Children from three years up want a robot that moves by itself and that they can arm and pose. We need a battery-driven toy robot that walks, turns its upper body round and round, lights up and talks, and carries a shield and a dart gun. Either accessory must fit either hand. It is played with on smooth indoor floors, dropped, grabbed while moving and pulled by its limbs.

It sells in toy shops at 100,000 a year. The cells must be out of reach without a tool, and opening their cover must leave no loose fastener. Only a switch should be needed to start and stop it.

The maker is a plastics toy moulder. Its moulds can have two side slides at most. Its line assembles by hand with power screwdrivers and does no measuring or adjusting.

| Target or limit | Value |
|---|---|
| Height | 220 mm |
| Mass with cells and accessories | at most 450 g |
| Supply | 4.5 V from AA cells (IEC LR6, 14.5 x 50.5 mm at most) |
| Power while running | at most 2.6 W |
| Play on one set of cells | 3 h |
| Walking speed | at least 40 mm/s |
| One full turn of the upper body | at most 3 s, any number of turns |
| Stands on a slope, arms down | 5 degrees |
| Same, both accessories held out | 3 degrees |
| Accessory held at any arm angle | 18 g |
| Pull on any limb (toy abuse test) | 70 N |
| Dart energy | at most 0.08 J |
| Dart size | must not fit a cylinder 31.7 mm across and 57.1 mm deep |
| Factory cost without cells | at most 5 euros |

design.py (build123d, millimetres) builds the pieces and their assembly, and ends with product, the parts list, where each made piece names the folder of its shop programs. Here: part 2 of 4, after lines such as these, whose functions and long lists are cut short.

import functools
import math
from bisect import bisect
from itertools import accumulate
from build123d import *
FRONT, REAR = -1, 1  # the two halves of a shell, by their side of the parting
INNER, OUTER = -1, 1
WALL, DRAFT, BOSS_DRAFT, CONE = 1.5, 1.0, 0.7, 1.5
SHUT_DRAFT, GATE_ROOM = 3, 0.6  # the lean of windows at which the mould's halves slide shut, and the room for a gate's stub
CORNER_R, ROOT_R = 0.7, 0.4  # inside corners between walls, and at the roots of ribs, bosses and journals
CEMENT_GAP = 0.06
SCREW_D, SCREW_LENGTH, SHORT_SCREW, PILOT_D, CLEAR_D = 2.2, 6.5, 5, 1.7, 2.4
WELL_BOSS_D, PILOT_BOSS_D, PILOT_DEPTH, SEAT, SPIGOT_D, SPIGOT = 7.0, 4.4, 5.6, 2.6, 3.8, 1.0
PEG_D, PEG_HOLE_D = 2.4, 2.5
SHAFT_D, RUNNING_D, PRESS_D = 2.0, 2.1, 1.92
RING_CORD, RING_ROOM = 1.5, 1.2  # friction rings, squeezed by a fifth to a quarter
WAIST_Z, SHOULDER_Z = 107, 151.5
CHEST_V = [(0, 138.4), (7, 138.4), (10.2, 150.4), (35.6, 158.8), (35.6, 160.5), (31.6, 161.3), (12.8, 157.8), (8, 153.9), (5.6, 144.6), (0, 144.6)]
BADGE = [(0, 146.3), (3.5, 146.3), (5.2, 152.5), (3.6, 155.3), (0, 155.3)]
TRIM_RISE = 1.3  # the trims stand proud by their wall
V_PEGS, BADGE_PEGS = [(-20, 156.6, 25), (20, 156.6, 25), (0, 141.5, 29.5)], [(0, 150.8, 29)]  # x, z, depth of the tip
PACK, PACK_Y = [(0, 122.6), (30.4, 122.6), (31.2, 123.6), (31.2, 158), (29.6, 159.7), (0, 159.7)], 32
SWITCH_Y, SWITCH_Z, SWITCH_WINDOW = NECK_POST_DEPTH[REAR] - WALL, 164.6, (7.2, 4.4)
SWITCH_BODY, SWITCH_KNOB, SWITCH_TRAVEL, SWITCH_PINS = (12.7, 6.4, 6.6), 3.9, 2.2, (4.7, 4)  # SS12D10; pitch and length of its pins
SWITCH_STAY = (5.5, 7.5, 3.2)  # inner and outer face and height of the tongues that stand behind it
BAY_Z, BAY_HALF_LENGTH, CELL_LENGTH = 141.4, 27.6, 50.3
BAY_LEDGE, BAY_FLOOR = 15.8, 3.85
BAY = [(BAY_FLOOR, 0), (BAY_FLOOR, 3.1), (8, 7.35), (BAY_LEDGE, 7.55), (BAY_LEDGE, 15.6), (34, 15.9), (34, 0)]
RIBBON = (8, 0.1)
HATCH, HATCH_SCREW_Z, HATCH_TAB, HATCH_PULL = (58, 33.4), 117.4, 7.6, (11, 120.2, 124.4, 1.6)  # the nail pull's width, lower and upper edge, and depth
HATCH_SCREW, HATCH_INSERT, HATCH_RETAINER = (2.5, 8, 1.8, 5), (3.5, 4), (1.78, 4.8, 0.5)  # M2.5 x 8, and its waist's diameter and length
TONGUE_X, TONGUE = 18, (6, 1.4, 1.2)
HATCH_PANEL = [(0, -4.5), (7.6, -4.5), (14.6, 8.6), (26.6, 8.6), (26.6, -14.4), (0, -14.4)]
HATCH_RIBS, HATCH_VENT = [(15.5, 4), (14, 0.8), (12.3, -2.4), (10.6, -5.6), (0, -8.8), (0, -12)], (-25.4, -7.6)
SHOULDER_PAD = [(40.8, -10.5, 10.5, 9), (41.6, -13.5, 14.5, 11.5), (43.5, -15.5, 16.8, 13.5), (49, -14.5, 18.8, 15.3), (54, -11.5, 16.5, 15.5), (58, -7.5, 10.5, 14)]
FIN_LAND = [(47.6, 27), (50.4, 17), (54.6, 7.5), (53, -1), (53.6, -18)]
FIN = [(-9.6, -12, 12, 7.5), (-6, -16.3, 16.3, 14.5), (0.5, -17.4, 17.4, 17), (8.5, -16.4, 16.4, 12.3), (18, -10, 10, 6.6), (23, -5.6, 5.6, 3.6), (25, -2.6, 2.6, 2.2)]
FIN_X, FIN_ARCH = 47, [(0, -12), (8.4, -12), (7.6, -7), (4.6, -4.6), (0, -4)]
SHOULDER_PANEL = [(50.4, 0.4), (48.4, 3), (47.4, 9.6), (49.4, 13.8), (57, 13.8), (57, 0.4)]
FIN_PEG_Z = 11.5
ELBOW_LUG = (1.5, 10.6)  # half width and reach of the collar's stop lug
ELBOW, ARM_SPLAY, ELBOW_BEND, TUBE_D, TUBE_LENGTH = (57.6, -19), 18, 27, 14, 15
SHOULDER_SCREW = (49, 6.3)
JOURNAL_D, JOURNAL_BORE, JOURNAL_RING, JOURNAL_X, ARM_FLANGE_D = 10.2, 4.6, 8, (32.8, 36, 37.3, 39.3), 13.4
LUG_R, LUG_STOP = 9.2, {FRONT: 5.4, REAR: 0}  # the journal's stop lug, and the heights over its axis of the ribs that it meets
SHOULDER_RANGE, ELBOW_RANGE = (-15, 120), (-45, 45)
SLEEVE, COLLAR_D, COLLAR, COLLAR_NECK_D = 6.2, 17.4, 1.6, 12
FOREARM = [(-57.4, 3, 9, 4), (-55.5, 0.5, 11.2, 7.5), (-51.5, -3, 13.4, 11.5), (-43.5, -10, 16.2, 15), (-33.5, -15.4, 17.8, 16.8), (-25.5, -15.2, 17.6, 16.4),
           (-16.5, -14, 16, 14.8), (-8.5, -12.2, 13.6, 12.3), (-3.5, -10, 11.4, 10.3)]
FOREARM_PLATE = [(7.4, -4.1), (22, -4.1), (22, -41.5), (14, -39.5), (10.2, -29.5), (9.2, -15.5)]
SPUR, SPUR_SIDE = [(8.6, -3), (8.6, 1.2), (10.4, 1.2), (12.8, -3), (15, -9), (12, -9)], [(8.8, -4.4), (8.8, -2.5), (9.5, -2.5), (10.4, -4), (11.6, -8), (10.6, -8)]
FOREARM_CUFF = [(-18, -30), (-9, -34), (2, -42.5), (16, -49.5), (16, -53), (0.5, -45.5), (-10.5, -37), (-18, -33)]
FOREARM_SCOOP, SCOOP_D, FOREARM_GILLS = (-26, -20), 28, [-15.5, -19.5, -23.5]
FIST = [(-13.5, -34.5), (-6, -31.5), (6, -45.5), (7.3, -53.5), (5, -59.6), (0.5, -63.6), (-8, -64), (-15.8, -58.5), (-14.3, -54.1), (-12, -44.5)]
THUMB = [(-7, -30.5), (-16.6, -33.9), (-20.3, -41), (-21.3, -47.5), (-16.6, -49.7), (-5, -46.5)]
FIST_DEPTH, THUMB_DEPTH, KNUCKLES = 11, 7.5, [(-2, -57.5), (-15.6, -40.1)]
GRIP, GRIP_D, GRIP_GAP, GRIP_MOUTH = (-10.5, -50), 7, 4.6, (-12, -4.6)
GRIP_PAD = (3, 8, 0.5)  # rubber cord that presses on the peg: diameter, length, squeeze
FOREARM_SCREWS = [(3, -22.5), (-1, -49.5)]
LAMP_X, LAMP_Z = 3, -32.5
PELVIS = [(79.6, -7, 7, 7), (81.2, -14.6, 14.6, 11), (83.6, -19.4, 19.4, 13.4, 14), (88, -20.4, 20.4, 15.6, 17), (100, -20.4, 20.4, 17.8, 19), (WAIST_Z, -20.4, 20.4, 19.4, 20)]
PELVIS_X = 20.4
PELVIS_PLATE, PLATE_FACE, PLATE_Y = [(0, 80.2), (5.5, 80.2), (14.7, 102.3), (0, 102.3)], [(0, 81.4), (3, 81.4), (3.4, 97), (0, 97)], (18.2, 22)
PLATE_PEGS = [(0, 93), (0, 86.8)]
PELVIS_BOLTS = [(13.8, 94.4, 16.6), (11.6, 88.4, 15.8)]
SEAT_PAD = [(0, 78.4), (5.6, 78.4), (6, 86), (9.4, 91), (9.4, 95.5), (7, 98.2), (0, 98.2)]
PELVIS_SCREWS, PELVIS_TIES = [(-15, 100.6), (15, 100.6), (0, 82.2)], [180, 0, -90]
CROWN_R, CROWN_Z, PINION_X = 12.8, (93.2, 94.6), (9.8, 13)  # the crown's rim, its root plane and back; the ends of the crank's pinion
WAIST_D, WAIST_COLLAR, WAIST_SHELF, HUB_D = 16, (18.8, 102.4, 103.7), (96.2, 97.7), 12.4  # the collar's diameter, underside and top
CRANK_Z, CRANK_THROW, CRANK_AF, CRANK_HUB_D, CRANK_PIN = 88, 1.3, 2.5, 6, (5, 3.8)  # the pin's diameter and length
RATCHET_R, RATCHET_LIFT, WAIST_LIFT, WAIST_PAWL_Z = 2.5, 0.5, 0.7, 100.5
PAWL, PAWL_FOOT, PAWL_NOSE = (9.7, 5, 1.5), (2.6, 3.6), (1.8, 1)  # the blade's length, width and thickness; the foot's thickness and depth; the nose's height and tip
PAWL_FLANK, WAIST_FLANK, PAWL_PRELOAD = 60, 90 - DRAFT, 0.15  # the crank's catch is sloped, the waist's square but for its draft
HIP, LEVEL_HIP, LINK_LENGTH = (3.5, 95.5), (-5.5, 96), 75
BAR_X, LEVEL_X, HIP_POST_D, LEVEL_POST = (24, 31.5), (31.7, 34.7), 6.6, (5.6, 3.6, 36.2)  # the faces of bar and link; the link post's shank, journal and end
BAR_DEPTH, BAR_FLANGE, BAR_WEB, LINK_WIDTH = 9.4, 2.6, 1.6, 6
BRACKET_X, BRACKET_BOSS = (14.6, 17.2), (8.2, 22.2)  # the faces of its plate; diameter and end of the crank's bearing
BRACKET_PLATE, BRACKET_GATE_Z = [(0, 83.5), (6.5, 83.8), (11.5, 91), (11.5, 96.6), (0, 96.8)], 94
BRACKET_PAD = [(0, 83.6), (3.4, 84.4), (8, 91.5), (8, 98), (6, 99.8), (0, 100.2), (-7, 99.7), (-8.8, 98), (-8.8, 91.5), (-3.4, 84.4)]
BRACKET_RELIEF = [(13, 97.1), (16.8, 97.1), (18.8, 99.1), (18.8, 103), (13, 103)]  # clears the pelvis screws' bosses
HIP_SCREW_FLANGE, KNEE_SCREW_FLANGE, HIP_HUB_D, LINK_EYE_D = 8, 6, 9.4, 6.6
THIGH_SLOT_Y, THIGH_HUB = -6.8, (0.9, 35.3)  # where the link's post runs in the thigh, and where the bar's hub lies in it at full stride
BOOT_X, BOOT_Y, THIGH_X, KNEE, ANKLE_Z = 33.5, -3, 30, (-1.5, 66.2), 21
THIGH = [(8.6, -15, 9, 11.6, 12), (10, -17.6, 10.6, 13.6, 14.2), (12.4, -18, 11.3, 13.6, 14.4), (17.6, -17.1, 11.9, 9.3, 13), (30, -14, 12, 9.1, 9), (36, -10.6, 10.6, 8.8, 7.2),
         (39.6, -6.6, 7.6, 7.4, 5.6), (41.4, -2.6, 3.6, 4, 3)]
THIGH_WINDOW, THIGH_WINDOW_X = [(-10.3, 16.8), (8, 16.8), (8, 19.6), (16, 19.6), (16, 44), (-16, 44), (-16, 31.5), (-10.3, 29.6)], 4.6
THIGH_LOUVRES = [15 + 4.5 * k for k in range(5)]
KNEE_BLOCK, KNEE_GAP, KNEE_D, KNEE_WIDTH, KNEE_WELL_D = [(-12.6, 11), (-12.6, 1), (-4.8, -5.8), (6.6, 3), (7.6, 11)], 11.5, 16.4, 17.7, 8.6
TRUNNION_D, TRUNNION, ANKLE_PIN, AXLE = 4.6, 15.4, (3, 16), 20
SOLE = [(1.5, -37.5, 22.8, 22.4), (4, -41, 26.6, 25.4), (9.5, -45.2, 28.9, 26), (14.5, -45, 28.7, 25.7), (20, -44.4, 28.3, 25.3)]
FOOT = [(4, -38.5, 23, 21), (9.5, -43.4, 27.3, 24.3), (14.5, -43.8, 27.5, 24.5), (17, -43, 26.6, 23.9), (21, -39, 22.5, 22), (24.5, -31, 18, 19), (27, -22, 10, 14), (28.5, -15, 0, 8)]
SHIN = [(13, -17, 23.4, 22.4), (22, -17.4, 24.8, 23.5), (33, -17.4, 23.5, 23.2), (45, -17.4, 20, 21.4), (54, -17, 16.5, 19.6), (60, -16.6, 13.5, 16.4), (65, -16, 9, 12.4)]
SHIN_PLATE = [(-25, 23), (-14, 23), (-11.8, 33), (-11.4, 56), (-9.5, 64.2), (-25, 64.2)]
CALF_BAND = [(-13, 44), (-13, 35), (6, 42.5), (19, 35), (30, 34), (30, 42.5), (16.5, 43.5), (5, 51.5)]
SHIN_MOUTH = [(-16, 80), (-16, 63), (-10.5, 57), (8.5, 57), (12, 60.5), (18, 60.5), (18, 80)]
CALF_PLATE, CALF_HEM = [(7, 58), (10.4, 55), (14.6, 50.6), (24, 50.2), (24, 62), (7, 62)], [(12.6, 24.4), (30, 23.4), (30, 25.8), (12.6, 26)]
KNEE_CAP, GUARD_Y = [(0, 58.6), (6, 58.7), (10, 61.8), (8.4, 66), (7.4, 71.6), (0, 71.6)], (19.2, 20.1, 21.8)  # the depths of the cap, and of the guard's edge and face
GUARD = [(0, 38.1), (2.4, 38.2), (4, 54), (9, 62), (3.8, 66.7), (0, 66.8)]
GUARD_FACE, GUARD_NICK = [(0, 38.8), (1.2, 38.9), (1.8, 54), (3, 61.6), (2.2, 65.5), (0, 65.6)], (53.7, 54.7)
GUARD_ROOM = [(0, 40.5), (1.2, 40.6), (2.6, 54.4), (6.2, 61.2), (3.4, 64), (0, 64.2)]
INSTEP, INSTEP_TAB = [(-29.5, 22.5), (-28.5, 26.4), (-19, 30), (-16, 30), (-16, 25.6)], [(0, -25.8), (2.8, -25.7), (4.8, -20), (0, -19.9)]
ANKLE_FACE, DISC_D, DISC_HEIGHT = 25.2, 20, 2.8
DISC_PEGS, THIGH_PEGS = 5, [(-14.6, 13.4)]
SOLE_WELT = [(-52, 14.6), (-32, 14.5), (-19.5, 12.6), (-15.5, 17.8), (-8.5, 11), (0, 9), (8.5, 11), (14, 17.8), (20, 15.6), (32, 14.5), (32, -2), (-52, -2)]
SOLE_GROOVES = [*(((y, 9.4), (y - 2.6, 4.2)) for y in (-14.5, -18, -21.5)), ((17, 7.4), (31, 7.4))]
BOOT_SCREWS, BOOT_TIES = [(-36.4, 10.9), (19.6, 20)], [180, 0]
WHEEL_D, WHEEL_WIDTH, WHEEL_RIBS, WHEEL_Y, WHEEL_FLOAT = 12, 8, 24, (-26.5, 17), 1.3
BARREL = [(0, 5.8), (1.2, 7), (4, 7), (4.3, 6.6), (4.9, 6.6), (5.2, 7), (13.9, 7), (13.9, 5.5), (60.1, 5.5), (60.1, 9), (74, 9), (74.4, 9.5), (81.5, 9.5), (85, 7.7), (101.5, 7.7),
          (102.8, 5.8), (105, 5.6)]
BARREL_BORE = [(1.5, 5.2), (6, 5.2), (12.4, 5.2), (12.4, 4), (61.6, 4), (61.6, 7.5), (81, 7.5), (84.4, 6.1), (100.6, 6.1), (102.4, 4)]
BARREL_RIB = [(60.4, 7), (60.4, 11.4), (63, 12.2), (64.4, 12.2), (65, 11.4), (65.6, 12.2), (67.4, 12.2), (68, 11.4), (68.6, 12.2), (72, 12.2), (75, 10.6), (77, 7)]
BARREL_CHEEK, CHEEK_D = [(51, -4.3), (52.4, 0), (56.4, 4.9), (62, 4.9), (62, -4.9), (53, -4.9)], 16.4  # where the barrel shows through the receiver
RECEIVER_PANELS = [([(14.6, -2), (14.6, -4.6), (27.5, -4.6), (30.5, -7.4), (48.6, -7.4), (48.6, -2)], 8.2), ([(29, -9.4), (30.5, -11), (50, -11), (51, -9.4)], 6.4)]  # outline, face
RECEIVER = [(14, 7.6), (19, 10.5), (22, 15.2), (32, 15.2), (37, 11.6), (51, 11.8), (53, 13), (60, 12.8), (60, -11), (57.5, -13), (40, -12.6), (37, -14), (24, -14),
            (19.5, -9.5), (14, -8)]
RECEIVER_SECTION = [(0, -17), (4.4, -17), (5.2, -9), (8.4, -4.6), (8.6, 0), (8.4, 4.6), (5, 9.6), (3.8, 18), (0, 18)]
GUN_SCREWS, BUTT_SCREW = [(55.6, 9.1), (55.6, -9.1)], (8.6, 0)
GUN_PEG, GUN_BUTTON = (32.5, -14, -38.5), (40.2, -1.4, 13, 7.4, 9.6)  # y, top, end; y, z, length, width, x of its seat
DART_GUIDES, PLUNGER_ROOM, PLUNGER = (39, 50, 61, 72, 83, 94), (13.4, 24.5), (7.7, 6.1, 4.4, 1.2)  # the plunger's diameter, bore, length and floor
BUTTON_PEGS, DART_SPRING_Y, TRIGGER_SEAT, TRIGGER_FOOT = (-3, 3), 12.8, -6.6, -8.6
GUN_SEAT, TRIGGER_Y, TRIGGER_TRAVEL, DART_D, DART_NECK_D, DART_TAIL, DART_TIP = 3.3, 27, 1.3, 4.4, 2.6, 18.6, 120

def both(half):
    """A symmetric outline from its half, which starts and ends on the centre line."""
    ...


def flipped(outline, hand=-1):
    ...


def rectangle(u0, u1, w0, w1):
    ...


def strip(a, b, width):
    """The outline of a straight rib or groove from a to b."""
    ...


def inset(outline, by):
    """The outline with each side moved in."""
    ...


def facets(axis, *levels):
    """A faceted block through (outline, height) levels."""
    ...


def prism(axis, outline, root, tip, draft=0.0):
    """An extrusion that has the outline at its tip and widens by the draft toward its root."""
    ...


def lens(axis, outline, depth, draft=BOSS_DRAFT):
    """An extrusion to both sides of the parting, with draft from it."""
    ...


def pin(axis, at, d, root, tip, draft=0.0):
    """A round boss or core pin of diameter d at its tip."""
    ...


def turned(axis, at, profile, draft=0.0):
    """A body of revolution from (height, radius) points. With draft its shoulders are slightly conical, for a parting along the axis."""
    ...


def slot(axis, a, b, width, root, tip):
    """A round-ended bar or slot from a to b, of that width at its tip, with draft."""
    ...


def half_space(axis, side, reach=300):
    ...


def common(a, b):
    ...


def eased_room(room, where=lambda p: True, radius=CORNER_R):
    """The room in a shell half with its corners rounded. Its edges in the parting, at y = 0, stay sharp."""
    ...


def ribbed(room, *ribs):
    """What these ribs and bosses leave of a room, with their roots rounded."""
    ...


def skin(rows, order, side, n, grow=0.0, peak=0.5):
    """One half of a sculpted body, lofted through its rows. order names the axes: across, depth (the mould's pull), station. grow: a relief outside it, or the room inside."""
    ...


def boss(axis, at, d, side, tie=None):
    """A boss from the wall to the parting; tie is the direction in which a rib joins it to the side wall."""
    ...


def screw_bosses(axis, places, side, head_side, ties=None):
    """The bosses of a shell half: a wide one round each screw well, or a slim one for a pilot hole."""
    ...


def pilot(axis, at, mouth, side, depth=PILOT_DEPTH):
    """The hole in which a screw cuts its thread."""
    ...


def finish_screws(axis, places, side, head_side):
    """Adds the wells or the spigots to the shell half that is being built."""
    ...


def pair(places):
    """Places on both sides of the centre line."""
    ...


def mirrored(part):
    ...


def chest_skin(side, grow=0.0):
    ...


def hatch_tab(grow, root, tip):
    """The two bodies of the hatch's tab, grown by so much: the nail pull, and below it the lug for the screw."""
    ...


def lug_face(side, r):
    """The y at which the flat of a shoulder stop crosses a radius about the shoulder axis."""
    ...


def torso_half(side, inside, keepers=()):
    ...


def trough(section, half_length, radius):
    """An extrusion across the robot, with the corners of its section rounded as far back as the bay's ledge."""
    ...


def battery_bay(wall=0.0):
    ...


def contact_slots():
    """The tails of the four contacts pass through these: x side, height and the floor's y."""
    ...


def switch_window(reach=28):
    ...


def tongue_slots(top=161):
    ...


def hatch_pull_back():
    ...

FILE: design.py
def make_torso_rear():
    ledge, screw, (insert_d, insert_length) = PACK_Y - WALL, (0, HATCH_SCREW_Z), HATCH_INSERT
    insert = PACK_Y - HATCH_SCREW[3]
    switch_ribs = [prism("y", flipped(rectangle(x, 13, SWITCH_Z - 0.7, SWITCH_Z + 0.7), hand), 30, y, BOSS_DRAFT)
                   for x, y in ((SWITCH_BODY[0] / 2 + 0.1, 20), (SWITCH_STAY[1] + 0.25, 10)) for hand in (1, -1)]  # beside the switch, and beside its stays
    shoulders = prism("y", rectangle(-31.6, 31.6, 126, 160.4), 40, BAY_LEDGE - 1.3, BOSS_DRAFT)  # join the bay to the shell
    pull = prism("y", rectangle(-HATCH_PULL[0] / 2 - 1.4, HATCH_PULL[0] / 2 + 1.4, HATCH_SCREW_Z, 127), 40, ledge - HATCH_PULL[3] - WALL, BOSS_DRAFT)
    with BuildPart() as torso:
        add(torso_half(REAR, [battery_bay(1.4), shoulders, pull, pin("y", screw, insert_d + 4.4, 40, insert - insert_length - 1.6, BOSS_DRAFT), *switch_ribs]))
        add(battery_bay(), mode=Mode.SUBTRACT)
        add([prism("y", rectangle(-HATCH[0] / 2 - 0.2, HATCH[0] / 2 + 0.2, BAY_Z - HATCH[1] / 2 - 0.2, BAY_Z + HATCH[1] / 2 + 0.2), ledge, 40), *hatch_tab(0.2, 40, ledge),
             prism("y", inset(hatch_pull_back(), -0.3), 40, ledge - HATCH_PULL[3] - 0.1, BOSS_DRAFT)], mode=Mode.SUBTRACT)
        add([pin("y", screw, HATCH_RETAINER[1] + 0.4, ledge + 1, insert, DRAFT), pin("y", screw, insert_d, insert + 1, insert - insert_length),
             pin("y", screw, HATCH_SCREW[0] + 0.3, insert, insert - insert_length - 0.4)], mode=Mode.SUBTRACT)
        add([*contact_slots(), *tongue_slots(), switch_window()], mode=Mode.SUBTRACT)
    return torso.part


def chest_trim(outline, pegs):
    with BuildPart() as trim:
        add(common(chest_skin(FRONT, TRIM_RISE), prism("y", both(outline), -18.8, -36, BOSS_DRAFT)))
        add(chest_skin(FRONT, CEMENT_GAP).cut(*(turned("y", (x, z), [(-tip, PEG_D / 2 - 0.3), (-tip - 0.3, PEG_D / 2 - 0.02), (-tip - 12, PEG_D / 2 + 0.1)])
                                                for x, z, tip in pegs)), mode=Mode.SUBTRACT)
    return trim.part


def make_chest_v():
    return chest_trim(CHEST_V, V_PEGS)


def make_badge():
    return chest_trim(BADGE, BADGE_PEGS)


def make_hatch():
    """Its origin is the middle of its inner face."""
    width, height = HATCH
    screw, (pull, low, high, depth) = HATCH_SCREW_Z - BAY_Z, HATCH_PULL
    with BuildPart() as hatch:
        with BuildSketch(Plane.XZ):
            RectangleRounded(width, height, 1.2)
            SlotCenterPoint((0, screw + 5), (0, screw), HATCH_TAB)
            Polygon(*rectangle(-pull / 2, pull / 2, low - 1 - BAY_Z, high + 1 - BAY_Z), align=None)
            with Locations((0, screw)):
                Circle(HATCH_SCREW[0] / 2 + 0.1, mode=Mode.SUBTRACT)
            with Locations(HATCH_VENT):
                SlotOverall(7, 1.3, rotation=90, mode=Mode.SUBTRACT)
        extrude(amount=-WALL)
        add(Pos(0, 0, -BAY_Z) * prism("y", hatch_pull_back(), 0, -depth + 0.2))
        add(Pos(0, 0, -BAY_Z) * prism("y", rectangle(1.2 - pull / 2, pull / 2 - 1.2, low + 0.9, high - 0.2), WALL - depth, WALL), mode=Mode.SUBTRACT)
        ribs = [prism("y", flipped(rectangle(x or -23.6, 23.6, z - 1, z + 1), hand), 0, 3) for x, z in HATCH_RIBS for hand in ((1, -1) if x else (1,))]
        add(prism("y", both(HATCH_PANEL), WALL - 0.4, 2).cut(*ribs), mode=Mode.SUBTRACT)
        add(prism("y", rectangle(-0.8, 0.8, -3, 14.5), WALL - 0.4, 2), mode=Mode.SUBTRACT)
        add([prism("y", rectangle(x - TONGUE[0] / 2, x + TONGUE[0] / 2, height / 2 - 2, height / 2 + TONGUE[2] + 0.2), 0, -TONGUE[1]) for x in (-TONGUE_X, TONGUE_X)])
    return hatch.part


def make_ribbon():
    """Stuck to the bay's upper wall, it runs under all three cells; its free end lies under the hatch."""
    width, thick = RIBBON
    section = [(min(y, PACK_Y - WALL - 0.04), z) for z, y in both([(z, y) for y, z in BAY[:-2]] + [(15.84, PACK_Y), (0, PACK_Y)])]
    with BuildPart() as ribbon:
        add(trough(inset(section, 0.02), width / 2, CORNER_R))
        add([trough(inset(section, 0.02 + thick), width, CORNER_R), prism("x", rectangle(PACK_Y - 4, PACK_Y, 2, 20), -width, width)], mode=Mode.SUBTRACT)
    return ribbon.part


# ---- Pelvis
@functools.cache
def pelvis_skin(side, grow=0.0):
    return skin(PELVIS, "xyz", side, 3.4, grow)


def bracket_seats(side):
    """The slots for the hip brackets' plates, with room behind for the stubs of their gates, and the windows for their pads."""
    inner, outer = BRACKET_X
    plate = common(prism("y", rectangle(inner - 0.03, outer + 0.03, 80, 100), 0, side * 12, BOSS_DRAFT), prism("x", inset(both(BRACKET_PLATE), -0.08), 10, 25))
    behind = prism("y", inset([(outer - 0.6, 80), (24, 80), (24, 101), (BRACKET_RELIEF[2][0], 101), BRACKET_RELIEF[2], (outer - 0.6, 96.9)], -0.03), 0, side * 10, BOSS_DRAFT)
    seat = plate.fuse(common(behind, prism("x", inset(BRACKET_PAD, -0.1), 10, 25)))
    if side == REAR:
        seat = seat.fuse(prism("y", rectangle(inner + 0.6, outer - 0.2, BRACKET_GATE_Z - 1.6, BRACKET_GATE_Z + 1.6), 10, BRACKET_PLATE[2][0] + GATE_ROOM, DRAFT))
    return [seat, seat.mirror(Plane.YZ)]


def pelvis_openings(side):
    radius, low = WAIST_D / 2 + 0.1, WAIST_COLLAR[2] + 0.22  # the bore's mouths clear the radii of the gearbox's journal
    return [turned("z", (0, 0), [(low - 0.2, radius + 0.5), (low + 0.3, radius), (WAIST_Z - 0.3, radius), (WAIST_Z + 0.2, radius + 0.5), (WAIST_Z + 3, 0)]), *bracket_seats(side)]


def pelvis_half(side, outside, rooms, inside, ribs=()):
    jambs = [prism("y", flipped(rectangle(PINION_X[1] + 0.45, 25, 78, 98.2), hand), side * 25, -side, BOSS_DRAFT) for hand in (1, -1)]
    shelf = prism("y", rectangle(-14, 14, WAIST_SHELF[0] + 0.2, WAIST_SHELF[1] - 0.2), side * 20, -side * 0.5, BOSS_DRAFT) - pin("z", (0, 0), WAIST_D, 90, 100)
    with BuildPart() as pelvis:
        add(pelvis_skin(side))
        add(outside)
        room = eased_room(pelvis_skin(side, -WALL), lambda p: p.Z > WAIST_SHELF[1])
        room = room.fuse(*rooms).cut(*jambs, shelf) if rooms else ribbed(room, *jambs, shelf, *ribs)
        add(room.cut(*screw_bosses("y", PELVIS_SCREWS, side, REAR, PELVIS_TIES), *inside), mode=Mode.SUBTRACT)
        add(pelvis_openings(side), mode=Mode.SUBTRACT)
        add(pin("x", (0, CRANK_Z), CRANK_HUB_D + 0.6, -BRACKET_X[0] - 1, BRACKET_X[0] + 1), mode=Mode.SUBTRACT)  # the crank's way
        finish_screws("y", PELVIS_SCREWS, side, REAR)
    return pelvis.part


PAWL_TIPS = [(PAWL_PRELOAD - WAIST_D / 2, WAIST_PAWL_Z), (PAWL_PRELOAD - RATCHET_R, CRANK_Z)]  # (y, z) of the waist's pawl and of the crank's


def pawl_socket(y, z):
    """The pawl's foot is pressed in, down to two ledges."""
    (length, width, thick), (foot, depth) = PAWL, PAWL_FOOT
    back = y - PAWL_NOSE[0] - thick
    seat = rectangle(-length - foot, -length, z - width / 2, z + width / 2)
    return prism("y", rectangle(-14.2, 1.3 - length, z - width / 2 - 1.2, z + width / 2 + 1.2), -25, back - 0.6, BOSS_DRAFT).cut(
        prism("y", inset(seat, 0.03), 0, back - depth), prism("y", rectangle(0.4 - length - foot, -0.2 - length, z - 1.6, z + 1.6), back, -20, BOSS_DRAFT))


def make_pelvis_front():
    land = [(x, 78.7 if z < 81 else z) for x, z in both(PELVIS_PLATE)]
    bolts = [pin("y", (x, z), 5, -8, -y, DRAFT) - prism("y", strip((x - 0.03 * x, z + 1.4), (x + 0.03 * x, z - 1.4), 1), 0.5 - y, -25) for x, z, y in pair(PELVIS_BOLTS)]
    with BuildPart() as pelvis:
        add(pelvis_half(FRONT, [prism("y", land, 0, -PLATE_Y[0], DRAFT), *bolts], [prism("y", inset(land, WALL), 0, WALL - PLATE_Y[0], DRAFT)], [pawl_socket(*tip) for tip in PAWL_TIPS]))
        add([pin("y", at, PEG_HOLE_D, -15, -25) for at in PLATE_PEGS], mode=Mode.SUBTRACT)
    return pelvis.part


def make_pelvis_rear():
    """Three ribs hold the gearbox's collar down; the front half has none, so that the crown wheel can be lowered into mesh there. A fourth keeps the crank's pinion under the crown's teeth."""
    ribs = [prism("y", rectangle(x - 0.8, x + 0.8, WAIST_COLLAR[2] + 0.22, WAIST_Z), 20, -0.5, BOSS_DRAFT) for x in (-WAIST_D / 2 - 0.4, 0, WAIST_D / 2 + 0.4)]
    keeper = prism("y", rectangle(PINION_X[0] - 1.5, PINION_X[0] - 0.2, PELVIS[0][0], CRANK_Z + 3), 20, RATCHET_R + RATCHET_LIFT + 0.5, BOSS_DRAFT)
    pad = common(pelvis_skin(REAR, 1.0), prism("y", both(SEAT_PAD), -1, 25, BOSS_DRAFT))
    return pelvis_half(REAR, [pad], [], [keeper], ribs)


def make_pelvis_plate():
    back, face = PLATE_Y
    outline = both(PELVIS_PLATE)
    with BuildPart() as plate:
        add(facets("y", (outline, -back), (inset(outline, 0.1), -back - 0.8), (both(PLATE_FACE), -face)))
        add(prism("y", both([(0, 81.9), (2.2, 81.9), (1.4, 89.5), (0, 89.5)]), 0.4 - face, -25), mode=Mode.SUBTRACT)
        add([turned("y", at, [(-back - 0.5, PEG_D / 2), (1.9 - back, PEG_D / 2), (2.2 - back, PEG_D / 2 - 0.3)]) for at in PLATE_PEGS])
    return plate.part


# ---- Arms. The left one is drawn; its origin lies on the shoulder axis, at the robot's centre line.
UPPER_TUBE = Pos(ELBOW[0], 0, ELBOW[1]) * Rot(0, -ARM_SPLAY, 0)
ELBOW_FRAME = UPPER_TUBE * Rot(-ELBOW_BEND, 0, 0)
# The lower screw stands 3 mm above the elbow, so that its boss keeps clear of the bend in the parting
ARM_SCREWS = [SHOULDER_SCREW, (ELBOW[0] - 3 * math.sin(math.radians(ARM_SPLAY)), ELBOW[1] + 3 * math.cos(math.radians(ARM_SPLAY)))]


def elbow_tube(d, top, bottom):
    """The upper arm's tube, which bends forward at the elbow into the sleeve that carries the forearm."""
    bend = math.radians(ELBOW_BEND)
    path = Wire.make_polygon([(0, 0, top + 1), (0, 0, 0), (0, -bottom * math.sin(bend), -bottom * math.cos(bend))], close=False)
    path = path.fillet_2d(TUBE_D / 2 + 1, [v for v in path.vertices() if Vector(v).length < 1e-6])
    tube = Solid.sweep(Face(Wire.make_circle(d / 2, Plane((0, 0, top + 1), x_dir=(0, 1, 0)))), path)
    return UPPER_TUBE * common(tube, lens("y", rectangle(-12, 12, -20, top), 15, DRAFT))


def arm_side(side):
    """All that lies on one side of the upper arm's parting, which bends with the elbow."""
    drop = 60 * math.tan(math.radians(ELBOW_BEND))
    return UPPER_TUBE * prism("x", [(0, 150), (0, 0), (-drop, -60), (side * 150, -60), (side * 150, 150)], -150, 150)


def fin_land(gap=0.0):
    """All that lies on the body's side of the face that the fin sits on."""
    return lens("y", [(x + gap, z) for x, z in FIN_LAND] + [(20, FIN_LAND[-1][1]), (20, FIN_LAND[0][1])], 30)


def arm_openings():
    key = ELBOW_FRAME * prism("x", [(-2.4, -SLEEVE - 1), (2.4, -SLEEVE - 1), (0, 1.8 - SLEEVE)], 0, 9)
    mouth = ELBOW_FRAME * pin("z", (0, 0), TUBE_D - 2 * WALL, -SLEEVE - 1, 1 - SLEEVE)
    return [pin("x", (0, 0), JOURNAL_BORE, 32, 46), mouth, key, pin("x", (0, FIN_PEG_Z), PEG_HOLE_D, 49, 58)]

def stop_lug(side):
    """A sector on the journal's flange; at each end of the shoulder's range one of its flats lies against a rib of the torso."""
    back = Rot(SHOULDER_RANGE[side == FRONT], 0, 0)
    inner, outer = (tuple((back * Pos(0, lug_face(side, r), LUG_STOP[side])).position)[1:] for r in (5.8, LUG_R + 4))
    sector = prism("x", [(-side * 5, -3), inner, outer, (outer[0], -15), (-side * 5, -15)], 30, 40)
    plate = prism("y", rectangle(JOURNAL_X[0] + 0.4, JOURNAL_X[1] - 0.22, -12, 12), 0, side * LUG_R, BOSS_DRAFT)
    return common(common(sector, pin("x", (0, 0), 2 * LUG_R, 30, 40)), plate)


def upper_arm_half(side):
    end, flange, groove_in, groove_out = JOURNAL_X
    root = JOURNAL_D / 2 + 0.1 - RING_ROOM
    journal = [(end, ARM_FLANGE_D / 2 - 0.3), (end + 0.45, ARM_FLANGE_D / 2), (flange, ARM_FLANGE_D / 2), (flange, JOURNAL_D / 2), (groove_in, JOURNAL_D / 2), (groove_in, root),
               (groove_out, root), (groove_out, JOURNAL_D / 2), (42, JOURNAL_D / 2)]
    bore, _, key, peg_hole = arm_openings()
    tube = elbow_tube(TUBE_D - 2 * WALL, TUBE_LENGTH - WALL, SLEEVE + 1)
    tube_top = [edge for edge in tube.edges() if min((edge @ t).Z for t in (0, 1)) > ELBOW[1] + TUBE_LENGTH / 2 and edge.geom_type != GeomType.LINE]
    tube_room = tube.solid().fillet(CORNER_R, tube_top)
    with BuildPart() as arm:
        add(common(skin(SHOULDER_PAD, "zyx", side, 2.8), fin_land()))
        add(common(common(skin(SHOULDER_PAD, "zyx", side, 2.8, 0.6), prism("y", SHOULDER_PANEL, side * 2, side * 20, BOSS_DRAFT)), fin_land(-0.2)))
        add(common(elbow_tube(TUBE_D, TUBE_LENGTH, SLEEVE), arm_side(side)))
        add(common(turned("x", (0, 0), journal, CONE), half_space("y", side)))
        fillet([edges().sort_by_distance((x, side * JOURNAL_D / 2, 0))[0] for x in (flange, SHOULDER_PAD[0][0])], ROOT_R)
        add(stop_lug(side))
        upper, lower = screw_bosses("y", ARM_SCREWS, side, REAR, [10 if side == REAR else None, None])
        pad_room = eased_room(common(skin(SHOULDER_PAD, "zyx", side, 2.8, -WALL), fin_land(-WALL)), lambda p: p.X > FIN_X and abs(p.Y) > SHOULDER_PAD[0][3] - 1)
        add(common(pad_room.cut(upper).fuse(ribbed(tube_room, lower)), arm_side(side)), mode=Mode.SUBTRACT)
        add([bore, key, peg_hole], mode=Mode.SUBTRACT)
        finish_screws("y", ARM_SCREWS, side, REAR)
    return arm.part


@functools.cache
def make_left_upper_arm_front():
    return upper_arm_half(FRONT)


@functools.cache
def make_left_upper_arm_rear():
    return upper_arm_half(REAR)


def make_right_upper_arm_front():
    return mirrored(make_left_upper_arm_front())


def make_right_upper_arm_rear():
    return mirrored(make_left_upper_arm_rear())


def fin_skin(grow=0.0):
    return Pos(FIN_X, 0, 0) * skin(FIN, "yxz", OUTER, 2.6, grow)


def fin_arch():
    return prism("x", both(FIN_ARCH), 45, 65, SHUT_DRAFT)


def make_shoulder_fin():
    with BuildPart() as fin:
        add(fin_skin())
        add(fin_land(CEMENT_GAP), mode=Mode.SUBTRACT)
        add(common(fin_skin(-WALL), prism("x", rectangle(-20, 20, -15, FIN_PEG_Z - 2.8), 40, 70, BOSS_DRAFT)), mode=Mode.SUBTRACT)
        add(fin_arch(), mode=Mode.SUBTRACT)
        add(turned("x", (0, FIN_PEG_Z), [(50.2, PEG_D / 2 - 0.3), (50.5, PEG_D / 2), (55, PEG_D / 2)]))
    return fin.part


def make_elbow_collar():
    """Cemented into the sleeve, it binds the upper arm's halves and holds the forearm on."""
    plug = TUBE_D / 2 - WALL - CEMENT_GAP
    with BuildPart() as collar:
        add(turned("z", (0, 0), [(3, plug - 0.3), (2.7, plug), (0, plug), (0, COLLAR_D / 2), (-COLLAR, COLLAR_D / 2), (-COLLAR, COLLAR_NECK_D / 2),
                                 (-COLLAR - 2, COLLAR_NECK_D / 2), (-COLLAR - 2.3, COLLAR_NECK_D / 2 - 0.3)]))
        add(prism("z", rectangle(7, ELBOW_LUG[1], -ELBOW_LUG[0], ELBOW_LUG[0]), -COLLAR, 0))
        add(prism("x", [(-1.42, 0), (1.42, 0), (0.3, 1.3), (-0.3, 1.3)], 5, TUBE_D / 2 - 0.2))  # key
        add(pin("z", (0, 0), 8, -5, 4, BOSS_DRAFT), mode=Mode.SUBTRACT)
    return collar.part


@functools.cache
def forearm_skin(side, grow=0.0):
    return skin(FOREARM, "xyz", side, 2.4, grow)


def forearm_mouth():
    return pin("z", (0, 0), TUBE_D + 0.3, -SLEEVE, 2)


def grip_hole(side):
    """The peg seats in the taper of the front half of the fist; the rear half leaves it play."""
    return pin("y", GRIP, GRIP_D + (0.3 if side == REAR else 0), side * 20, 0, BOSS_DRAFT)


GRIP_PAD_AT = tuple(Vector(*GRIP) - Vector(*GRIP_MOUTH).normalized() * (GRIP_D / 2 + GRIP_PAD[0] / 2 - GRIP_PAD[2]))[:2]


def pad_pocket(side):
    """Behind the peg, opposite the fist's mouth."""
    return pin("y", GRIP_PAD_AT, GRIP_PAD[0], 0, side * (GRIP_PAD[1] / 2 + 0.1), SHUT_DRAFT)


def scoop(side, grow=0.0):
    """The hollow on the forearm's inner side."""
    return pin("y", FOREARM_SCOOP, SCOOP_D + 2 * grow, side * 16, -side, DRAFT)


def hand_bodies(side, wall=0.0):
    """Two fingers of the fist, the outer one set back, and the thumb."""
    fingers = inset(FIST, wall)
    levels = [(fingers, 0), (inset(fingers, 0.1), side * 5.2), (inset(fingers, 0.5), side * 5.8), (inset(fingers, 0.7), side * (FIST_DEPTH - 1)),
              (inset(fingers, 1.5), side * FIST_DEPTH)]
    if wall:
        levels = [(inset(fingers, 0.1), 0), (inset(fingers, 0.7), side * (FIST_DEPTH - wall))]
    thumb = [(inset(THUMB, wall), 0), (inset(THUMB, wall + 0.2), side * (THUMB_DEPTH - (wall or 1)))] + [(inset(THUMB, 1), side * THUMB_DEPTH)] * (not wall)
    return [facets("y", *levels), facets("y", *thumb)]


def forearm_half(side):
    stop = math.radians(ELBOW_RANGE[1])
    flank = [(r * math.cos(stop) - ELBOW_LUG[0] * math.sin(stop), side * (r * math.sin(stop) + ELBOW_LUG[0] * math.cos(stop))) for r in (COLLAR_D / 2 + 0.1, 16)]
    thrust = -SLEEVE - COLLAR
    mouth = strip(GRIP, (GRIP[0] + GRIP_MOUTH[0], GRIP[1] + GRIP_MOUTH[1]), GRIP_GAP)
    ribs = [prism("y", rectangle(-20, 20, RING_ROOM - SLEEVE, 2), side * 20, -side, BOSS_DRAFT),
            prism("y", rectangle(-20, 20, thrust - 1.5, thrust - 0.13), side * 20, -side, BOSS_DRAFT) - pin("z", (0, 0), COLLAR_NECK_D + 0.3, -12, 0),
            prism("y", rectangle(LAMP_X - 3.5, LAMP_X + 3.5, LAMP_Z - 1.4, LAMP_Z - 0.05), side * 20, -side, BOSS_DRAFT) - pin("z", (LAMP_X, 0), 3.1, LAMP_Z - 3, LAMP_Z + 3)]
    upper, lower = screw_bosses("y", FOREARM_SCREWS, side, REAR)
    inside = [prism("z", [*flank, (flank[1][0], side * 20), (flank[0][0] - 3, side * 20)], thrust - 1, 0),
              pin("y", GRIP, GRIP_D + 3, side * 20, -side, BOSS_DRAFT), prism("y", inset(mouth, -1.3), side * 20, -side, BOSS_DRAFT),
              pin("y", GRIP_PAD_AT, GRIP_PAD[0] + 2.6, side * 20, -side, BOSS_DRAFT), prism("y", strip(GRIP_PAD_AT, FOREARM_SCREWS[1], 3), side * 19, -side * 0.5, BOSS_DRAFT)]
    with BuildPart() as forearm:
        add(forearm_skin(side))
        add(common(forearm_skin(side, 0.7), Compound([prism("y", outline, -side, side * 20, BOSS_DRAFT) for outline in (FOREARM_PLATE, FOREARM_CUFF)])))
        add(facets("y", (SPUR, 0), (inset(SPUR, 0.1), side * 1.4), (SPUR_SIDE, side * 6)))
        gills = Compound([prism("y", strip((-18, z + 1.4), (-8, z - 1.4), 1.4), -side * 2, side * 17, BOSS_DRAFT) for z in FOREARM_GILLS])
        add(scoop(side).cut(gills.cut(scoop(side, -0.6))), mode=Mode.SUBTRACT)
        add(hand_bodies(side))
        add([turned("y", at, [(side * (depth - 0.5), 2.9), (side * (depth + 0.5), 2.6), (side * (depth + 1.1), 1.4)]) for at, depth in zip(KNUCKLES, (FIST_DEPTH, THUMB_DEPTH))])
        room = ribbed(forearm_skin(side, -WALL), *ribs, upper).fuse(*(eased_room(body) for body in hand_bodies(side, 1.3)))
        add(room.cut(lower, *inside, scoop(side, WALL)), mode=Mode.SUBTRACT)
        add([forearm_mouth(), grip_hole(side), pad_pocket(side), prism("y", mouth, side * 20, -side, BOSS_DRAFT)], mode=Mode.SUBTRACT)
        finish_screws("y", FOREARM_SCREWS, side, REAR)
    return forearm.part


@functools.cache
def make_left_forearm_front():
    return forearm_half(FRONT)


@functools.cache
def make_left_forearm_rear():
    return forearm_half(REAR)


def make_right_forearm_front():
    return mirrored(make_left_forearm_front())


def make_right_forearm_rear():
    return mirrored(make_left_forearm_rear())


# ---- Legs. The left one is drawn.
CRANK_TO_HIP = math.hypot(HIP[0], HIP[1] - CRANK_Z)
SWING = math.atan(CRANK_THROW / CRANK_TO_HIP)
CRANK_LEAD = -math.degrees(math.atan2(HIP[0], HIP[1] - CRANK_Z))
STRIDE, LINK_DROP = LINK_LENGTH * math.sin(SWING), LINK_LENGTH * math.cos(SWING)
ANKLE_PINS = [(y - BOOT_Y, z - LINK_DROP) for y, z in (HIP, LEVEL_HIP)]  # in the boot
KNEE_TO_POST = LEVEL_HIP[1] - KNEE[1]
THIGH_SLOT = [math.sqrt(KNEE_TO_POST ** 2 + ahead ** 2 - THIGH_SLOT_Y ** 2) for ahead in (0, STRIDE + 0.3 + abs(BOOT_Y + KNEE[0] - LEVEL_HIP[0]))]  # the link post's way along the thigh


@functools.cache
def thigh_skin(side, grow=0.0):
    return skin(THIGH, "yxz", side, 3.4, grow)


def thigh_fork(side):
    """The way of the links through the knee."""
    depth = BAR_X[0] - 0.3 - THIGH_X if side == INNER else LEVEL_X[1] + 0.4 - THIGH_X
    return prism("x", [(-11.1, 12), (-11.1, -10), (14, -10), (14, 7), (8.6, 12)], 0, depth, SHUT_DRAFT)


def thigh_window(grow=0.0):
    """On the inner side, for the hip bracket."""
    return prism("x", inset(THIGH_WINDOW, -grow), -16, grow - THIGH_WINDOW_X, SHUT_DRAFT)


def thigh_half(side):
    centre = BOOT_X - THIGH_X
    cheek, tip = centre + side * (KNEE_GAP - 0.2), centre + side * TRUNNION
    block = cheek - 1.2 * (side == OUTER)
    inside = [boss("x", at, PILOT_BOSS_D, side, 180) for at in THIGH_PEGS]
    ends, rim = [(THIGH_SLOT_Y, THIGH_SLOT[0] - 0.3), (THIGH_SLOT_Y, THIGH_SLOT[1] + 0.2)], LEVEL_X[1] + 0.2 - THIGH_X
    ways = [pin("x", THIGH_HUB, HIP_HUB_D + 0.3, -side, (BAR_X[0] - 1 if side == INNER else BAR_X[1] + 0.9) - THIGH_X, BOSS_DRAFT)]
    if side == OUTER:  # the link's post runs in a slot, whose rim keeps the link on it
        inside.append(prism("x", rectangle(-20, THIGH_SLOT_Y + LEVEL_POST[1] / 2 + 1.5, THIGH_SLOT[0] - LEVEL_POST[1] / 2 - 1.8, 45), 12, rim, BOSS_DRAFT))
        ways += [slot("x", *ends, LEVEL_POST[1] + 0.2, 0, LEVEL_POST[2] + 0.15 - THIGH_X), slot("x", *ends, LINK_EYE_D + 0.1, 0, rim - 0.1)]
    with BuildPart() as thigh:
        add(thigh_skin(side))
        add([prism("x", KNEE_BLOCK, 0, block, BOSS_DRAFT), pin("x", (0, 0), KNEE_D - 0.8, 0, cheek, BOSS_DRAFT)])
        add(turned("x", (0, 0), [(cheek - side, TRUNNION_D / 2 + 0.05), (tip - side * 0.3, TRUNNION_D / 2), (tip, TRUNNION_D / 2 - 0.3)]))
        if side == OUTER:
            add(common(thigh_skin(side, 0.9), Compound([prism("x", strip((-5, z + 1), (7, z - 1), 2.4), 3, 20) for z in THIGH_LOUVRES])))
        room = thigh_skin(side, -WALL).fuse(prism("x", inset(KNEE_BLOCK, WALL)[:4] + [(6.1, 13), (-11.1, 13)], 0, block - side * WALL, BOSS_DRAFT),
                                            pin("x", (0, 0), KNEE_D - 0.8 - 2 * WALL, 0, cheek - side * WALL, BOSS_DRAFT))
        add(room.cut(*inside), mode=Mode.SUBTRACT)
        add([thigh_fork(side), *ways, pilot("x", (0, 0), tip, -side, 6)], mode=Mode.SUBTRACT)
        if side == OUTER:
            add([pin("x", at, PEG_HOLE_D - 0.05, -1, 6, BOSS_DRAFT) for at in THIGH_PEGS], mode=Mode.SUBTRACT)
        else:
            add(thigh_window(), mode=Mode.SUBTRACT)
            add([turned("x", at, [(-1, PEG_D / 2), (2.7, PEG_D / 2), (3, PEG_D / 2 - 0.3)]) for at in THIGH_PEGS])
    return thigh.part


@functools.cache
def make_left_thigh_inner():
    return thigh_half(INNER)


@functools.cache
def make_left_thigh_outer():
    return thigh_half(OUTER)


def make_right_thigh_inner():
    return mirrored(make_left_thigh_inner())


def make_right_thigh_outer():
    return mirrored(make_left_thigh_outer())


def shin_skin(side, grow=0.0):
    return skin(SHIN, "yxz", side, 2.7, grow)


def sole_skin(grow=0.0):
    return skin(SOLE, "yxz", OUTER, 3.0, grow)


def boot_openings(side):
    """The mouth for the thigh, and the wheels' windows with their locking edge in front."""
    radius, floor = WHEEL_D / 2, SOLE[0][0]
    edge = math.sqrt((radius + 0.3) ** 2 - (radius - floor - 0.5) ** 2)  # clears the ribs by 0.3 while the wheel rolls
    windows = [prism("x", [(y - edge, -1), (y - edge, floor + 0.5), (y - radius - 1.9, floor + 2.6), (y + radius + 0.2, floor + 2.6), (y + radius + 0.2, -1)], 0,
                     side * (WHEEL_WIDTH / 2 + 0.5), SHUT_DRAFT) for y in WHEEL_Y]
    return [prism("x", SHIN_MOUTH, 0, side * KNEE_GAP, SHUT_DRAFT), *windows]


@functools.cache
def boot_body():
    """The outside of the outer half, and the room in it; the inner half is its mirror image."""
    cap, edge, face = GUARD_Y

    def behind(depth):
        return lens("x", rectangle(-depth, 0, 30, KNEE_CAP[-1][1] - 0.1), 12)
    with BuildPart() as boot:
        add(common(sole_skin(), prism("x", SOLE_WELT, -1, 28, BOSS_DRAFT)))
        add(Compound([prism("x", strip(*line, 1), 28, -1, BOSS_DRAFT) for line in SOLE_GROOVES]).cut(sole_skin(-0.45)), mode=Mode.SUBTRACT)
        add(skin(FOOT, "yxz", OUTER, 3.0))
        add(shin_skin(OUTER))
        add(common(shin_skin(OUTER, 1.0), Compound([prism("x", outline, -1, 26, BOSS_DRAFT) for outline in (SHIN_PLATE, CALF_PLATE, CALF_HEM)])))
        add(common(shin_skin(OUTER, 0.6), prism("x", CALF_BAND, -1, 25, BOSS_DRAFT)))
        add(common(prism("y", KNEE_CAP, -15, -20), behind(cap)))
        add(common(facets("y", (GUARD, -16.5), (GUARD, -edge), (GUARD_FACE, -face - 0.1)), behind(face)) - prism("x", rectangle(-face - 1, -edge - 0.1, *GUARD_NICK), 2.4, 6))
        add(facets("x", (INSTEP, 0), (inset(INSTEP, 0.2), 7),
                   ([(y, min(z, 22 + (y + 30) * 0.25)) if i in (1, 2, 3) else (y, z - 2.5) for i, (y, z) in enumerate(inset(INSTEP, 0.4))], 11)))
        add(common(prism("z", INSTEP_TAB, 26, 32), lens("x", inset(INSTEP, -0.6), 7, CONE)))
        add(turned("x", (0, ANKLE_Z), [(17, DISC_D / 2 + 5), (22.6, DISC_D / 2 + 2.2), (ANKLE_FACE, DISC_D / 2 + 0.4)]))
        add(turned("x", KNEE, [(KNEE_GAP - 1, KNEE_D / 2), (KNEE_WIDTH - 1.8, KNEE_D / 2 - 0.1), (KNEE_WIDTH, KNEE_D / 2 - 2)]))
    sole = common(sole_skin(-WALL), prism("x", inset(SOLE_WELT, WALL + 0.2), -1, 28, BOSS_DRAFT))
    return boot.part, skin(FOOT, "yxz", OUTER, 3.0, -WALL).fuse(shin_skin(OUTER, -WALL), sole, common(prism("y", GUARD_ROOM, -10, -face), behind(face - 2.3)))


def boot_half(side):
    outside, room = (shape if side == OUTER else shape.mirror(Plane.YZ) for shape in boot_body())
    axle, (pin_d, pin_length) = WHEEL_D / 2, ANKLE_PIN
    inside = [prism("x", rectangle(y - WHEEL_FLOAT - 2.2, y + (2.3 if y < 0 else 3.6), -1, axle + 2.2), side * 30, side * (WHEEL_WIDTH / 2 + 0.8),
                    BOSS_DRAFT) - slot("x", (y - WHEEL_FLOAT, axle), (y, axle), SHAFT_D - 0.05, 0, side * (21 if y < 0 else 17)) for y in WHEEL_Y]
    inside += [pin("x", KNEE, KNEE_D - 3, side * 30, side * (KNEE_GAP - 1), BOSS_DRAFT)]
    with BuildPart() as boot:
        add(outside)
        add(room.cut(*screw_bosses("x", BOOT_SCREWS, side, INNER, BOOT_TIES), *inside), mode=Mode.SUBTRACT)
        add(boot_openings(side), mode=Mode.SUBTRACT)
        for at, faces in zip(ANKLE_PINS, (BAR_X, LEVEL_X)):
            face, floor = faces[side == OUTER] - BOOT_X + side * 0.15, sum(faces) / 2 - BOOT_X + side * (pin_length / 2 + 0.15)
            add(pin("x", at, pin_d + 2.6, side * 23, face, BOSS_DRAFT) - pin("x", at, pin_d + 0.02, face - side, floor, BOSS_DRAFT))
        add(turned("x", KNEE, [(side * 9, TRUNNION_D / 2 + 0.17), (side * (TRUNNION - 0.2), TRUNNION_D / 2 + 0.1), (side * (TRUNNION - 0.2), KNEE_WELL_D / 2),
                               (side * 25, KNEE_WELL_D / 2 + 0.3)]), mode=Mode.SUBTRACT)
        add([pin("x", (0, ANKLE_Z + z), PEG_HOLE_D, side * 20, side * 26, BOSS_DRAFT) for z in (-DISC_PEGS, DISC_PEGS)], mode=Mode.SUBTRACT)
        finish_screws("x", BOOT_SCREWS, side, INNER)
    return boot.part


@functools.cache
def make_left_boot_inner():
    return boot_half(INNER)


@functools.cache
def make_left_boot_outer():
    return boot_half(OUTER)


def make_right_boot_inner():
    return mirrored(make_left_boot_inner())


def make_right_boot_outer():
    return mirrored(make_left_boot_outer())


def make_ankle_disc():
    radius = DISC_D / 2
    with BuildPart() as disc:
        add(turned("x", (0, 0), [(0, radius), (0.8, radius - 0.1), (DISC_HEIGHT, radius - 2.2), (DISC_HEIGHT, radius - 3.6), (DISC_HEIGHT - 0.8, radius - 4)]))
        add(prism("x", both([(0, -4.6), (4, 2.6), (2.4, 3.4), (0, -1.2)]), 1, DISC_HEIGHT - 0.1))  # chevron
        add([turned("x", (0, z), [(0.5, PEG_D / 2), (-1.9, PEG_D / 2), (-2.2, PEG_D / 2 - 0.3)]) for z in (-DISC_PEGS, DISC_PEGS)])
    return disc.part


def bracket_relief():
    return prism("y", BRACKET_RELIEF, -14, 14)


@functools.cache
def make_left_hip_bracket():
    """The pelvis halves close on its plate. It bears the crank, and its two posts carry the leg bar and the level link."""
    (inner, outer), (boss_d, boss_end), (shank, journal, end) = BRACKET_X, BRACKET_BOSS, LEVEL_POST
    shoulder, face, link = BAR_X[0] - 0.1, BAR_X[1] + 0.1, LEVEL_X[0] - 0.1
    with BuildPart() as bracket:
        add(prism("x", both(BRACKET_PLATE), inner, outer))
        add(prism("x", BRACKET_PAD, outer, PELVIS_X, BOSS_DRAFT))
        add(pin("x", (0, CRANK_Z), boss_d, outer, boss_end, BOSS_DRAFT))
        add([pin("x", HIP, HIP_POST_D + 1.6, outer, shoulder, BOSS_DRAFT), slot("x", HIP, LEVEL_HIP, shank + 0.5, outer, shoulder)])
        add(turned("x", HIP, [(shoulder, HIP_POST_D / 2 + 0.08), (face - 0.3, HIP_POST_D / 2), (face, HIP_POST_D / 2 - 0.3)]))
        add(turned("x", LEVEL_HIP, [(shoulder, shank / 2 + 0.1), (link, shank / 2), (link, journal / 2 + 0.04), (end - 0.3, journal / 2), (end, journal / 2 - 0.3)]))
        add(bracket_relief(), mode=Mode.SUBTRACT)
        add([pin("x", HIP, 3, inner - 1, shoulder - 1.2, DRAFT), pin("x", LEVEL_HIP, 1.8, inner - 1, link - 1.8, DRAFT),
             slot("x", (-1.2, 95), (-1.2, 96.4), 2.2, inner - 1, shoulder - 1.2), *(pin("x", (y, 91.6), 2, inner - 1, PELVIS_X - WALL, DRAFT) for y in (-4.8, 4.8))], mode=Mode.SUBTRACT)  # cores
        add([crank_bearing(), pilot("x", HIP, face, -1, SCREW_LENGTH + 0.6)], mode=Mode.SUBTRACT)
    return bracket.part


def crank_bearing():
    radius, end = CRANK_HUB_D / 2 + 0.06, BRACKET_BOSS[1]
    return turned("x", (0, CRANK_Z), [(BRACKET_X[0], radius - 0.07), (end - 0.3, radius), (end, radius + 0.3)])


def make_right_hip_bracket():
    return mirrored(make_left_hip_bracket())


def make_leg_bar():
    """An I-beam, cranked forward through the knee. Its origin is on the hip post, in the middle of the hub.
    The leg bears about 25 N sideways at the foot, and 40 N fore and aft, where the crank's pin is the limit."""
    down = Vector(-HIP[0], CRANK_Z - HIP[1]).normalized()
    near, far = (tuple(down * (CRANK_TO_HIP + way * (CRANK_THROW + 0.15)))[:2] for way in (-1, 1))
    half, knee, edge = (BAR_X[1] - BAR_X[0]) / 2, BOOT_Y + KNEE[0] + 1 - HIP[0], BAR_DEPTH / 2
    front = [(-4, 1.9), (-6.4, -3.2), (-8.9, -6.9), (knee - edge, -13.4), (knee - edge, -40), (-3.4, -LINK_LENGTH - 1)]
    back = [(3.5, -LINK_LENGTH + 0.8), (knee + edge, -39), (knee + edge, -22), (1.4, -9), (4.3, -1.3)]
    hollow = [(-8.4, -12.4), (knee - edge + BAR_FLANGE, -14), (knee - edge + BAR_FLANGE, -39.6), (-1.7, -70.4), (0.6, -70.4), (knee + edge - BAR_FLANGE, -39), (knee + edge - BAR_FLANGE, -21.5), (-3.4, -15)]
    with BuildPart() as bar:
        add(lens("x", front + back, half))
        add([turned("x", (0, z), [(-half, r - 0.05), (0, r), (half, r - 0.05)]) for z, r in ((0, HIP_HUB_D / 2), (-LINK_LENGTH, 3.65))])
        add([prism("x", hollow, side * half, side * BAR_WEB / 2, DRAFT) for side in (1, -1)], mode=Mode.SUBTRACT)
        add([slot("x", near, far, CRANK_PIN[0] + 0.15, side * half, 0) for side in (1, -1)], mode=Mode.SUBTRACT)
        add([turned("x", (0, z), [(-half, r + 0.3), (0.25 - half, r + 0.04), (0, r), (half - 0.25, r + 0.04), (half, r + 0.3)])
             for z, r in ((0, HIP_POST_D / 2 + 0.1), (-LINK_LENGTH, ANKLE_PIN[0] / 2 + 0.05))], mode=Mode.SUBTRACT)
    return bar.part


def make_level_link():
    """Its origin is on its post, in the middle of the eye."""
    spine = [(0, 0), (1.4, -KNEE_TO_POST), (0, -LINK_LENGTH)]
    with BuildPart() as link:
        with BuildSketch(Plane.YZ):
            for a, b in zip(spine, spine[1:]):
                SlotCenterPoint(((a[0] + b[0]) / 2, (a[1] + b[1]) / 2), b, LINK_WIDTH)
            for end, d in ((spine[0], LEVEL_POST[1] + 0.2), (spine[-1], ANKLE_PIN[0] + 0.1)):
                with Locations(end):
                    Circle(LINK_EYE_D / 2)
                    Circle(d / 2, mode=Mode.SUBTRACT)
        extrude(amount=(LEVEL_X[1] - LEVEL_X[0]) / 2, both=True)
    return link.part


def make_wheel():
    radius, pitch = WHEEL_D / 2, 2 * math.pi / WHEEL_RIBS
    teeth = [(r * math.sin(a), -r * math.cos(a)) for k in range(WHEEL_RIBS)
             for a, r in (((k - 0.15) * pitch, radius), ((k + 0.15) * pitch, radius), ((k + 0.4) * pitch, radius - 0.6), ((k + 0.6) * pitch, radius - 0.6))]
    with BuildPart() as wheel:
        add(prism("x", teeth, -WHEEL_WIDTH / 2, WHEEL_WIDTH / 2))
        add([pin("x", (0, 0), 8, side * 5, side, 2) - pin("x", (0, 0), 4.4, side * 0.5, side * 5.5, 2) for side in (1, -1)], mode=Mode.SUBTRACT)
        add(pin("x", (0, 0), 4.2, -WHEEL_WIDTH / 2 - 0.6, WHEEL_WIDTH / 2 + 0.6))
        add(pin("x", (0, 0), PRESS_D + 0.02, -6, 6), mode=Mode.SUBTRACT)
    return wheel.part


# ---- Gun and shield
def peg_profile(root, middle, tip):
    """A peg has the taper of the hole in the fist, and seats there; middle lies on the fist's parting."""
    def radius(h):
        return GRIP_D / 2 + (h - middle) * math.tan(math.radians(BOSS_DRAFT))
    return [(root, radius(root)), (tip + 0.8, radius(tip)), (tip, radius(tip) - 0.8)]


def barrel_openings():
    radius, muzzle = DART_D / 2 + 0.2, BARREL[-1][0]
    return [turned("y", (0, 0), [(100, radius), (muzzle - 0.8, radius), (muzzle + 0.1, radius + 0.9), (muzzle + 0.4, 0)]),
            lens("x", rectangle(TRIGGER_Y - 1.17, TRIGGER_Y + 1.17, -8, 8), 3.9)]

def barrel_half(side):
    def wall(rear, front):
        return prism("x", rectangle(rear, front, -10, 10), side * 10, -side, BOSS_DRAFT)

    def guide(rear, front):
        """A wall whose hole is a funnel toward the muzzle."""
        radius = DART_D / 2 + 0.25
        return wall(rear, front) - turned("y", (0, 0), [(rear - 1, radius), (front - 1, radius), (front + 0.3, radius + 1.3)])
    rear, front = PLUNGER_ROOM
    walls = [wall(10, rear - 0.1) - pin("y", (0, 0), PLUNGER[1], DART_SPRING_Y, rear + 1),  # the spring's seat
             guide(front + 0.1, TRIGGER_Y + 3.2), *(guide(y, y + 1.4) for y in DART_GUIDES)]  # the first shuts the plunger in
    cheek = [common(prism("x", inset(BARREL_CHEEK, by), 0, side * 9, BOSS_DRAFT), pin("y", (0, 0), CHEEK_D - 2 * by, 45, 65)) for by in (0, WALL)]
    with BuildPart() as barrel:
        add(turned("y", (0, 0), BARREL, CONE))
        add([prism("x", BARREL_RIB, -2, 2), prism("x", [(60.4, -7), (60.4, -11.4), (69, -11.4), (72, -7)], -2, 2), cheek[0]])
        add(half_space("x", side), mode=Mode.INTERSECT)
        add(prism("x", rectangle(87, 96, -1, 1), side * 7.1, side * 10), mode=Mode.SUBTRACT)
        add([prism("x", rectangle(75.6, 80.4, z - 0.8, z + 0.8), side * (math.sqrt(9.5 ** 2 - z * z) - 0.7), side * 12) for z in (-3.6, 0, 3.6)], mode=Mode.SUBTRACT)
        add(turned("y", (0, 0), BARREL_BORE, CONE).fuse(cheek[1]).cut(*screw_bosses("x", [BUTT_SCREW], side, 1), *walls), mode=Mode.SUBTRACT)
        add(barrel_openings(), mode=Mode.SUBTRACT)
        finish_screws("x", [BUTT_SCREW], side, 1)
    return barrel.part


def make_plunger():
    """A cup over the dart spring. The dart pushes it back; after the shot it stays behind the wall before the trigger. Its origin is on its face."""
    outer, inner, length, floor = PLUNGER
    with BuildPart() as plunger:
        add(pin("y", (0, 0), outer - 0.1, -length, 0, BOSS_DRAFT))
        add(pin("y", (0, 0), inner - 0.1, -length, -floor, BOSS_DRAFT), mode=Mode.SUBTRACT)
    return plunger.part


def make_barrel_right():
    return barrel_half(1)


def make_barrel_left():
    return barrel_half(-1)


def receiver_openings(side):
    return [pin("y", (0, 0), 11.2, 12, 62), prism("z", rectangle(-2.2, 2.2, TRIGGER_Y - 2.4, TRIGGER_Y + 2.4), 11, 18),
            prism("x", inset(BARREL_CHEEK, -0.12), 0, side * 9, SHUT_DRAFT)]


def receiver_half(side):
    y, z, length, width, face = GUN_BUTTON
    peg_y, peg_top, peg_end = GUN_PEG
    with BuildPart() as receiver:
        add(common(prism("x", inset(RECEIVER, 0.16), 0, side * 9, DRAFT), prism("y", both(RECEIVER_SECTION), 10, 65)))
        add([prism("x", outline, side * 3, side * rise, DRAFT) for outline, rise in RECEIVER_PANELS])
        add(common(turned("z", (0, peg_y), peg_profile(peg_top + 1, peg_top - GUN_SEAT - FIST_DEPTH, peg_end)), half_space("x", side)))
        with BuildSketch(Plane.YZ.offset(side * 5)):
            with Locations((y, z)):
                SlotOverall(length + 7.2, width + 7.2)
        extrude(amount=side * (face - 5), taper=25)
        if side < 0:
            add([pin("x", at, PILOT_BOSS_D, 0, side * (PILOT_DEPTH + 1.1), BOSS_DRAFT) for at in GUN_SCREWS])
        room = common(prism("x", inset(RECEIVER, 1.5), 0, side * 9, DRAFT), prism("y", inset(both(RECEIVER_SECTION), 1.4), 10, 65))
        add(room.cut(*screw_bosses("x", GUN_SCREWS, side, 1, [90, -90])), mode=Mode.SUBTRACT)
        add([*receiver_openings(side), pin("z", (0, peg_y), GRIP_D - 3, peg_end + 1.4, peg_top + 3)], mode=Mode.SUBTRACT)
        add([pin("x", (y + peg, z), PEG_HOLE_D, side * 6, side * 12) for peg in BUTTON_PEGS], mode=Mode.SUBTRACT)
        finish_screws("x", GUN_SCREWS, side, 1)
    return receiver.part


def make_receiver_right():
    return receiver_half(1)


def make_receiver_left():
    return receiver_half(-1)


def make_gun_button():
    with BuildPart() as button:
        with BuildSketch(Plane.YZ):
            SlotOverall(*GUN_BUTTON[2:4])
        extrude(amount=1.2, taper=20)
        add([turned("x", (peg, 0), [(0.5, PEG_D / 2), (-1.9, PEG_D / 2), (-2.2, PEG_D / 2 - 0.3)]) for peg in BUTTON_PEGS])
    return button.part
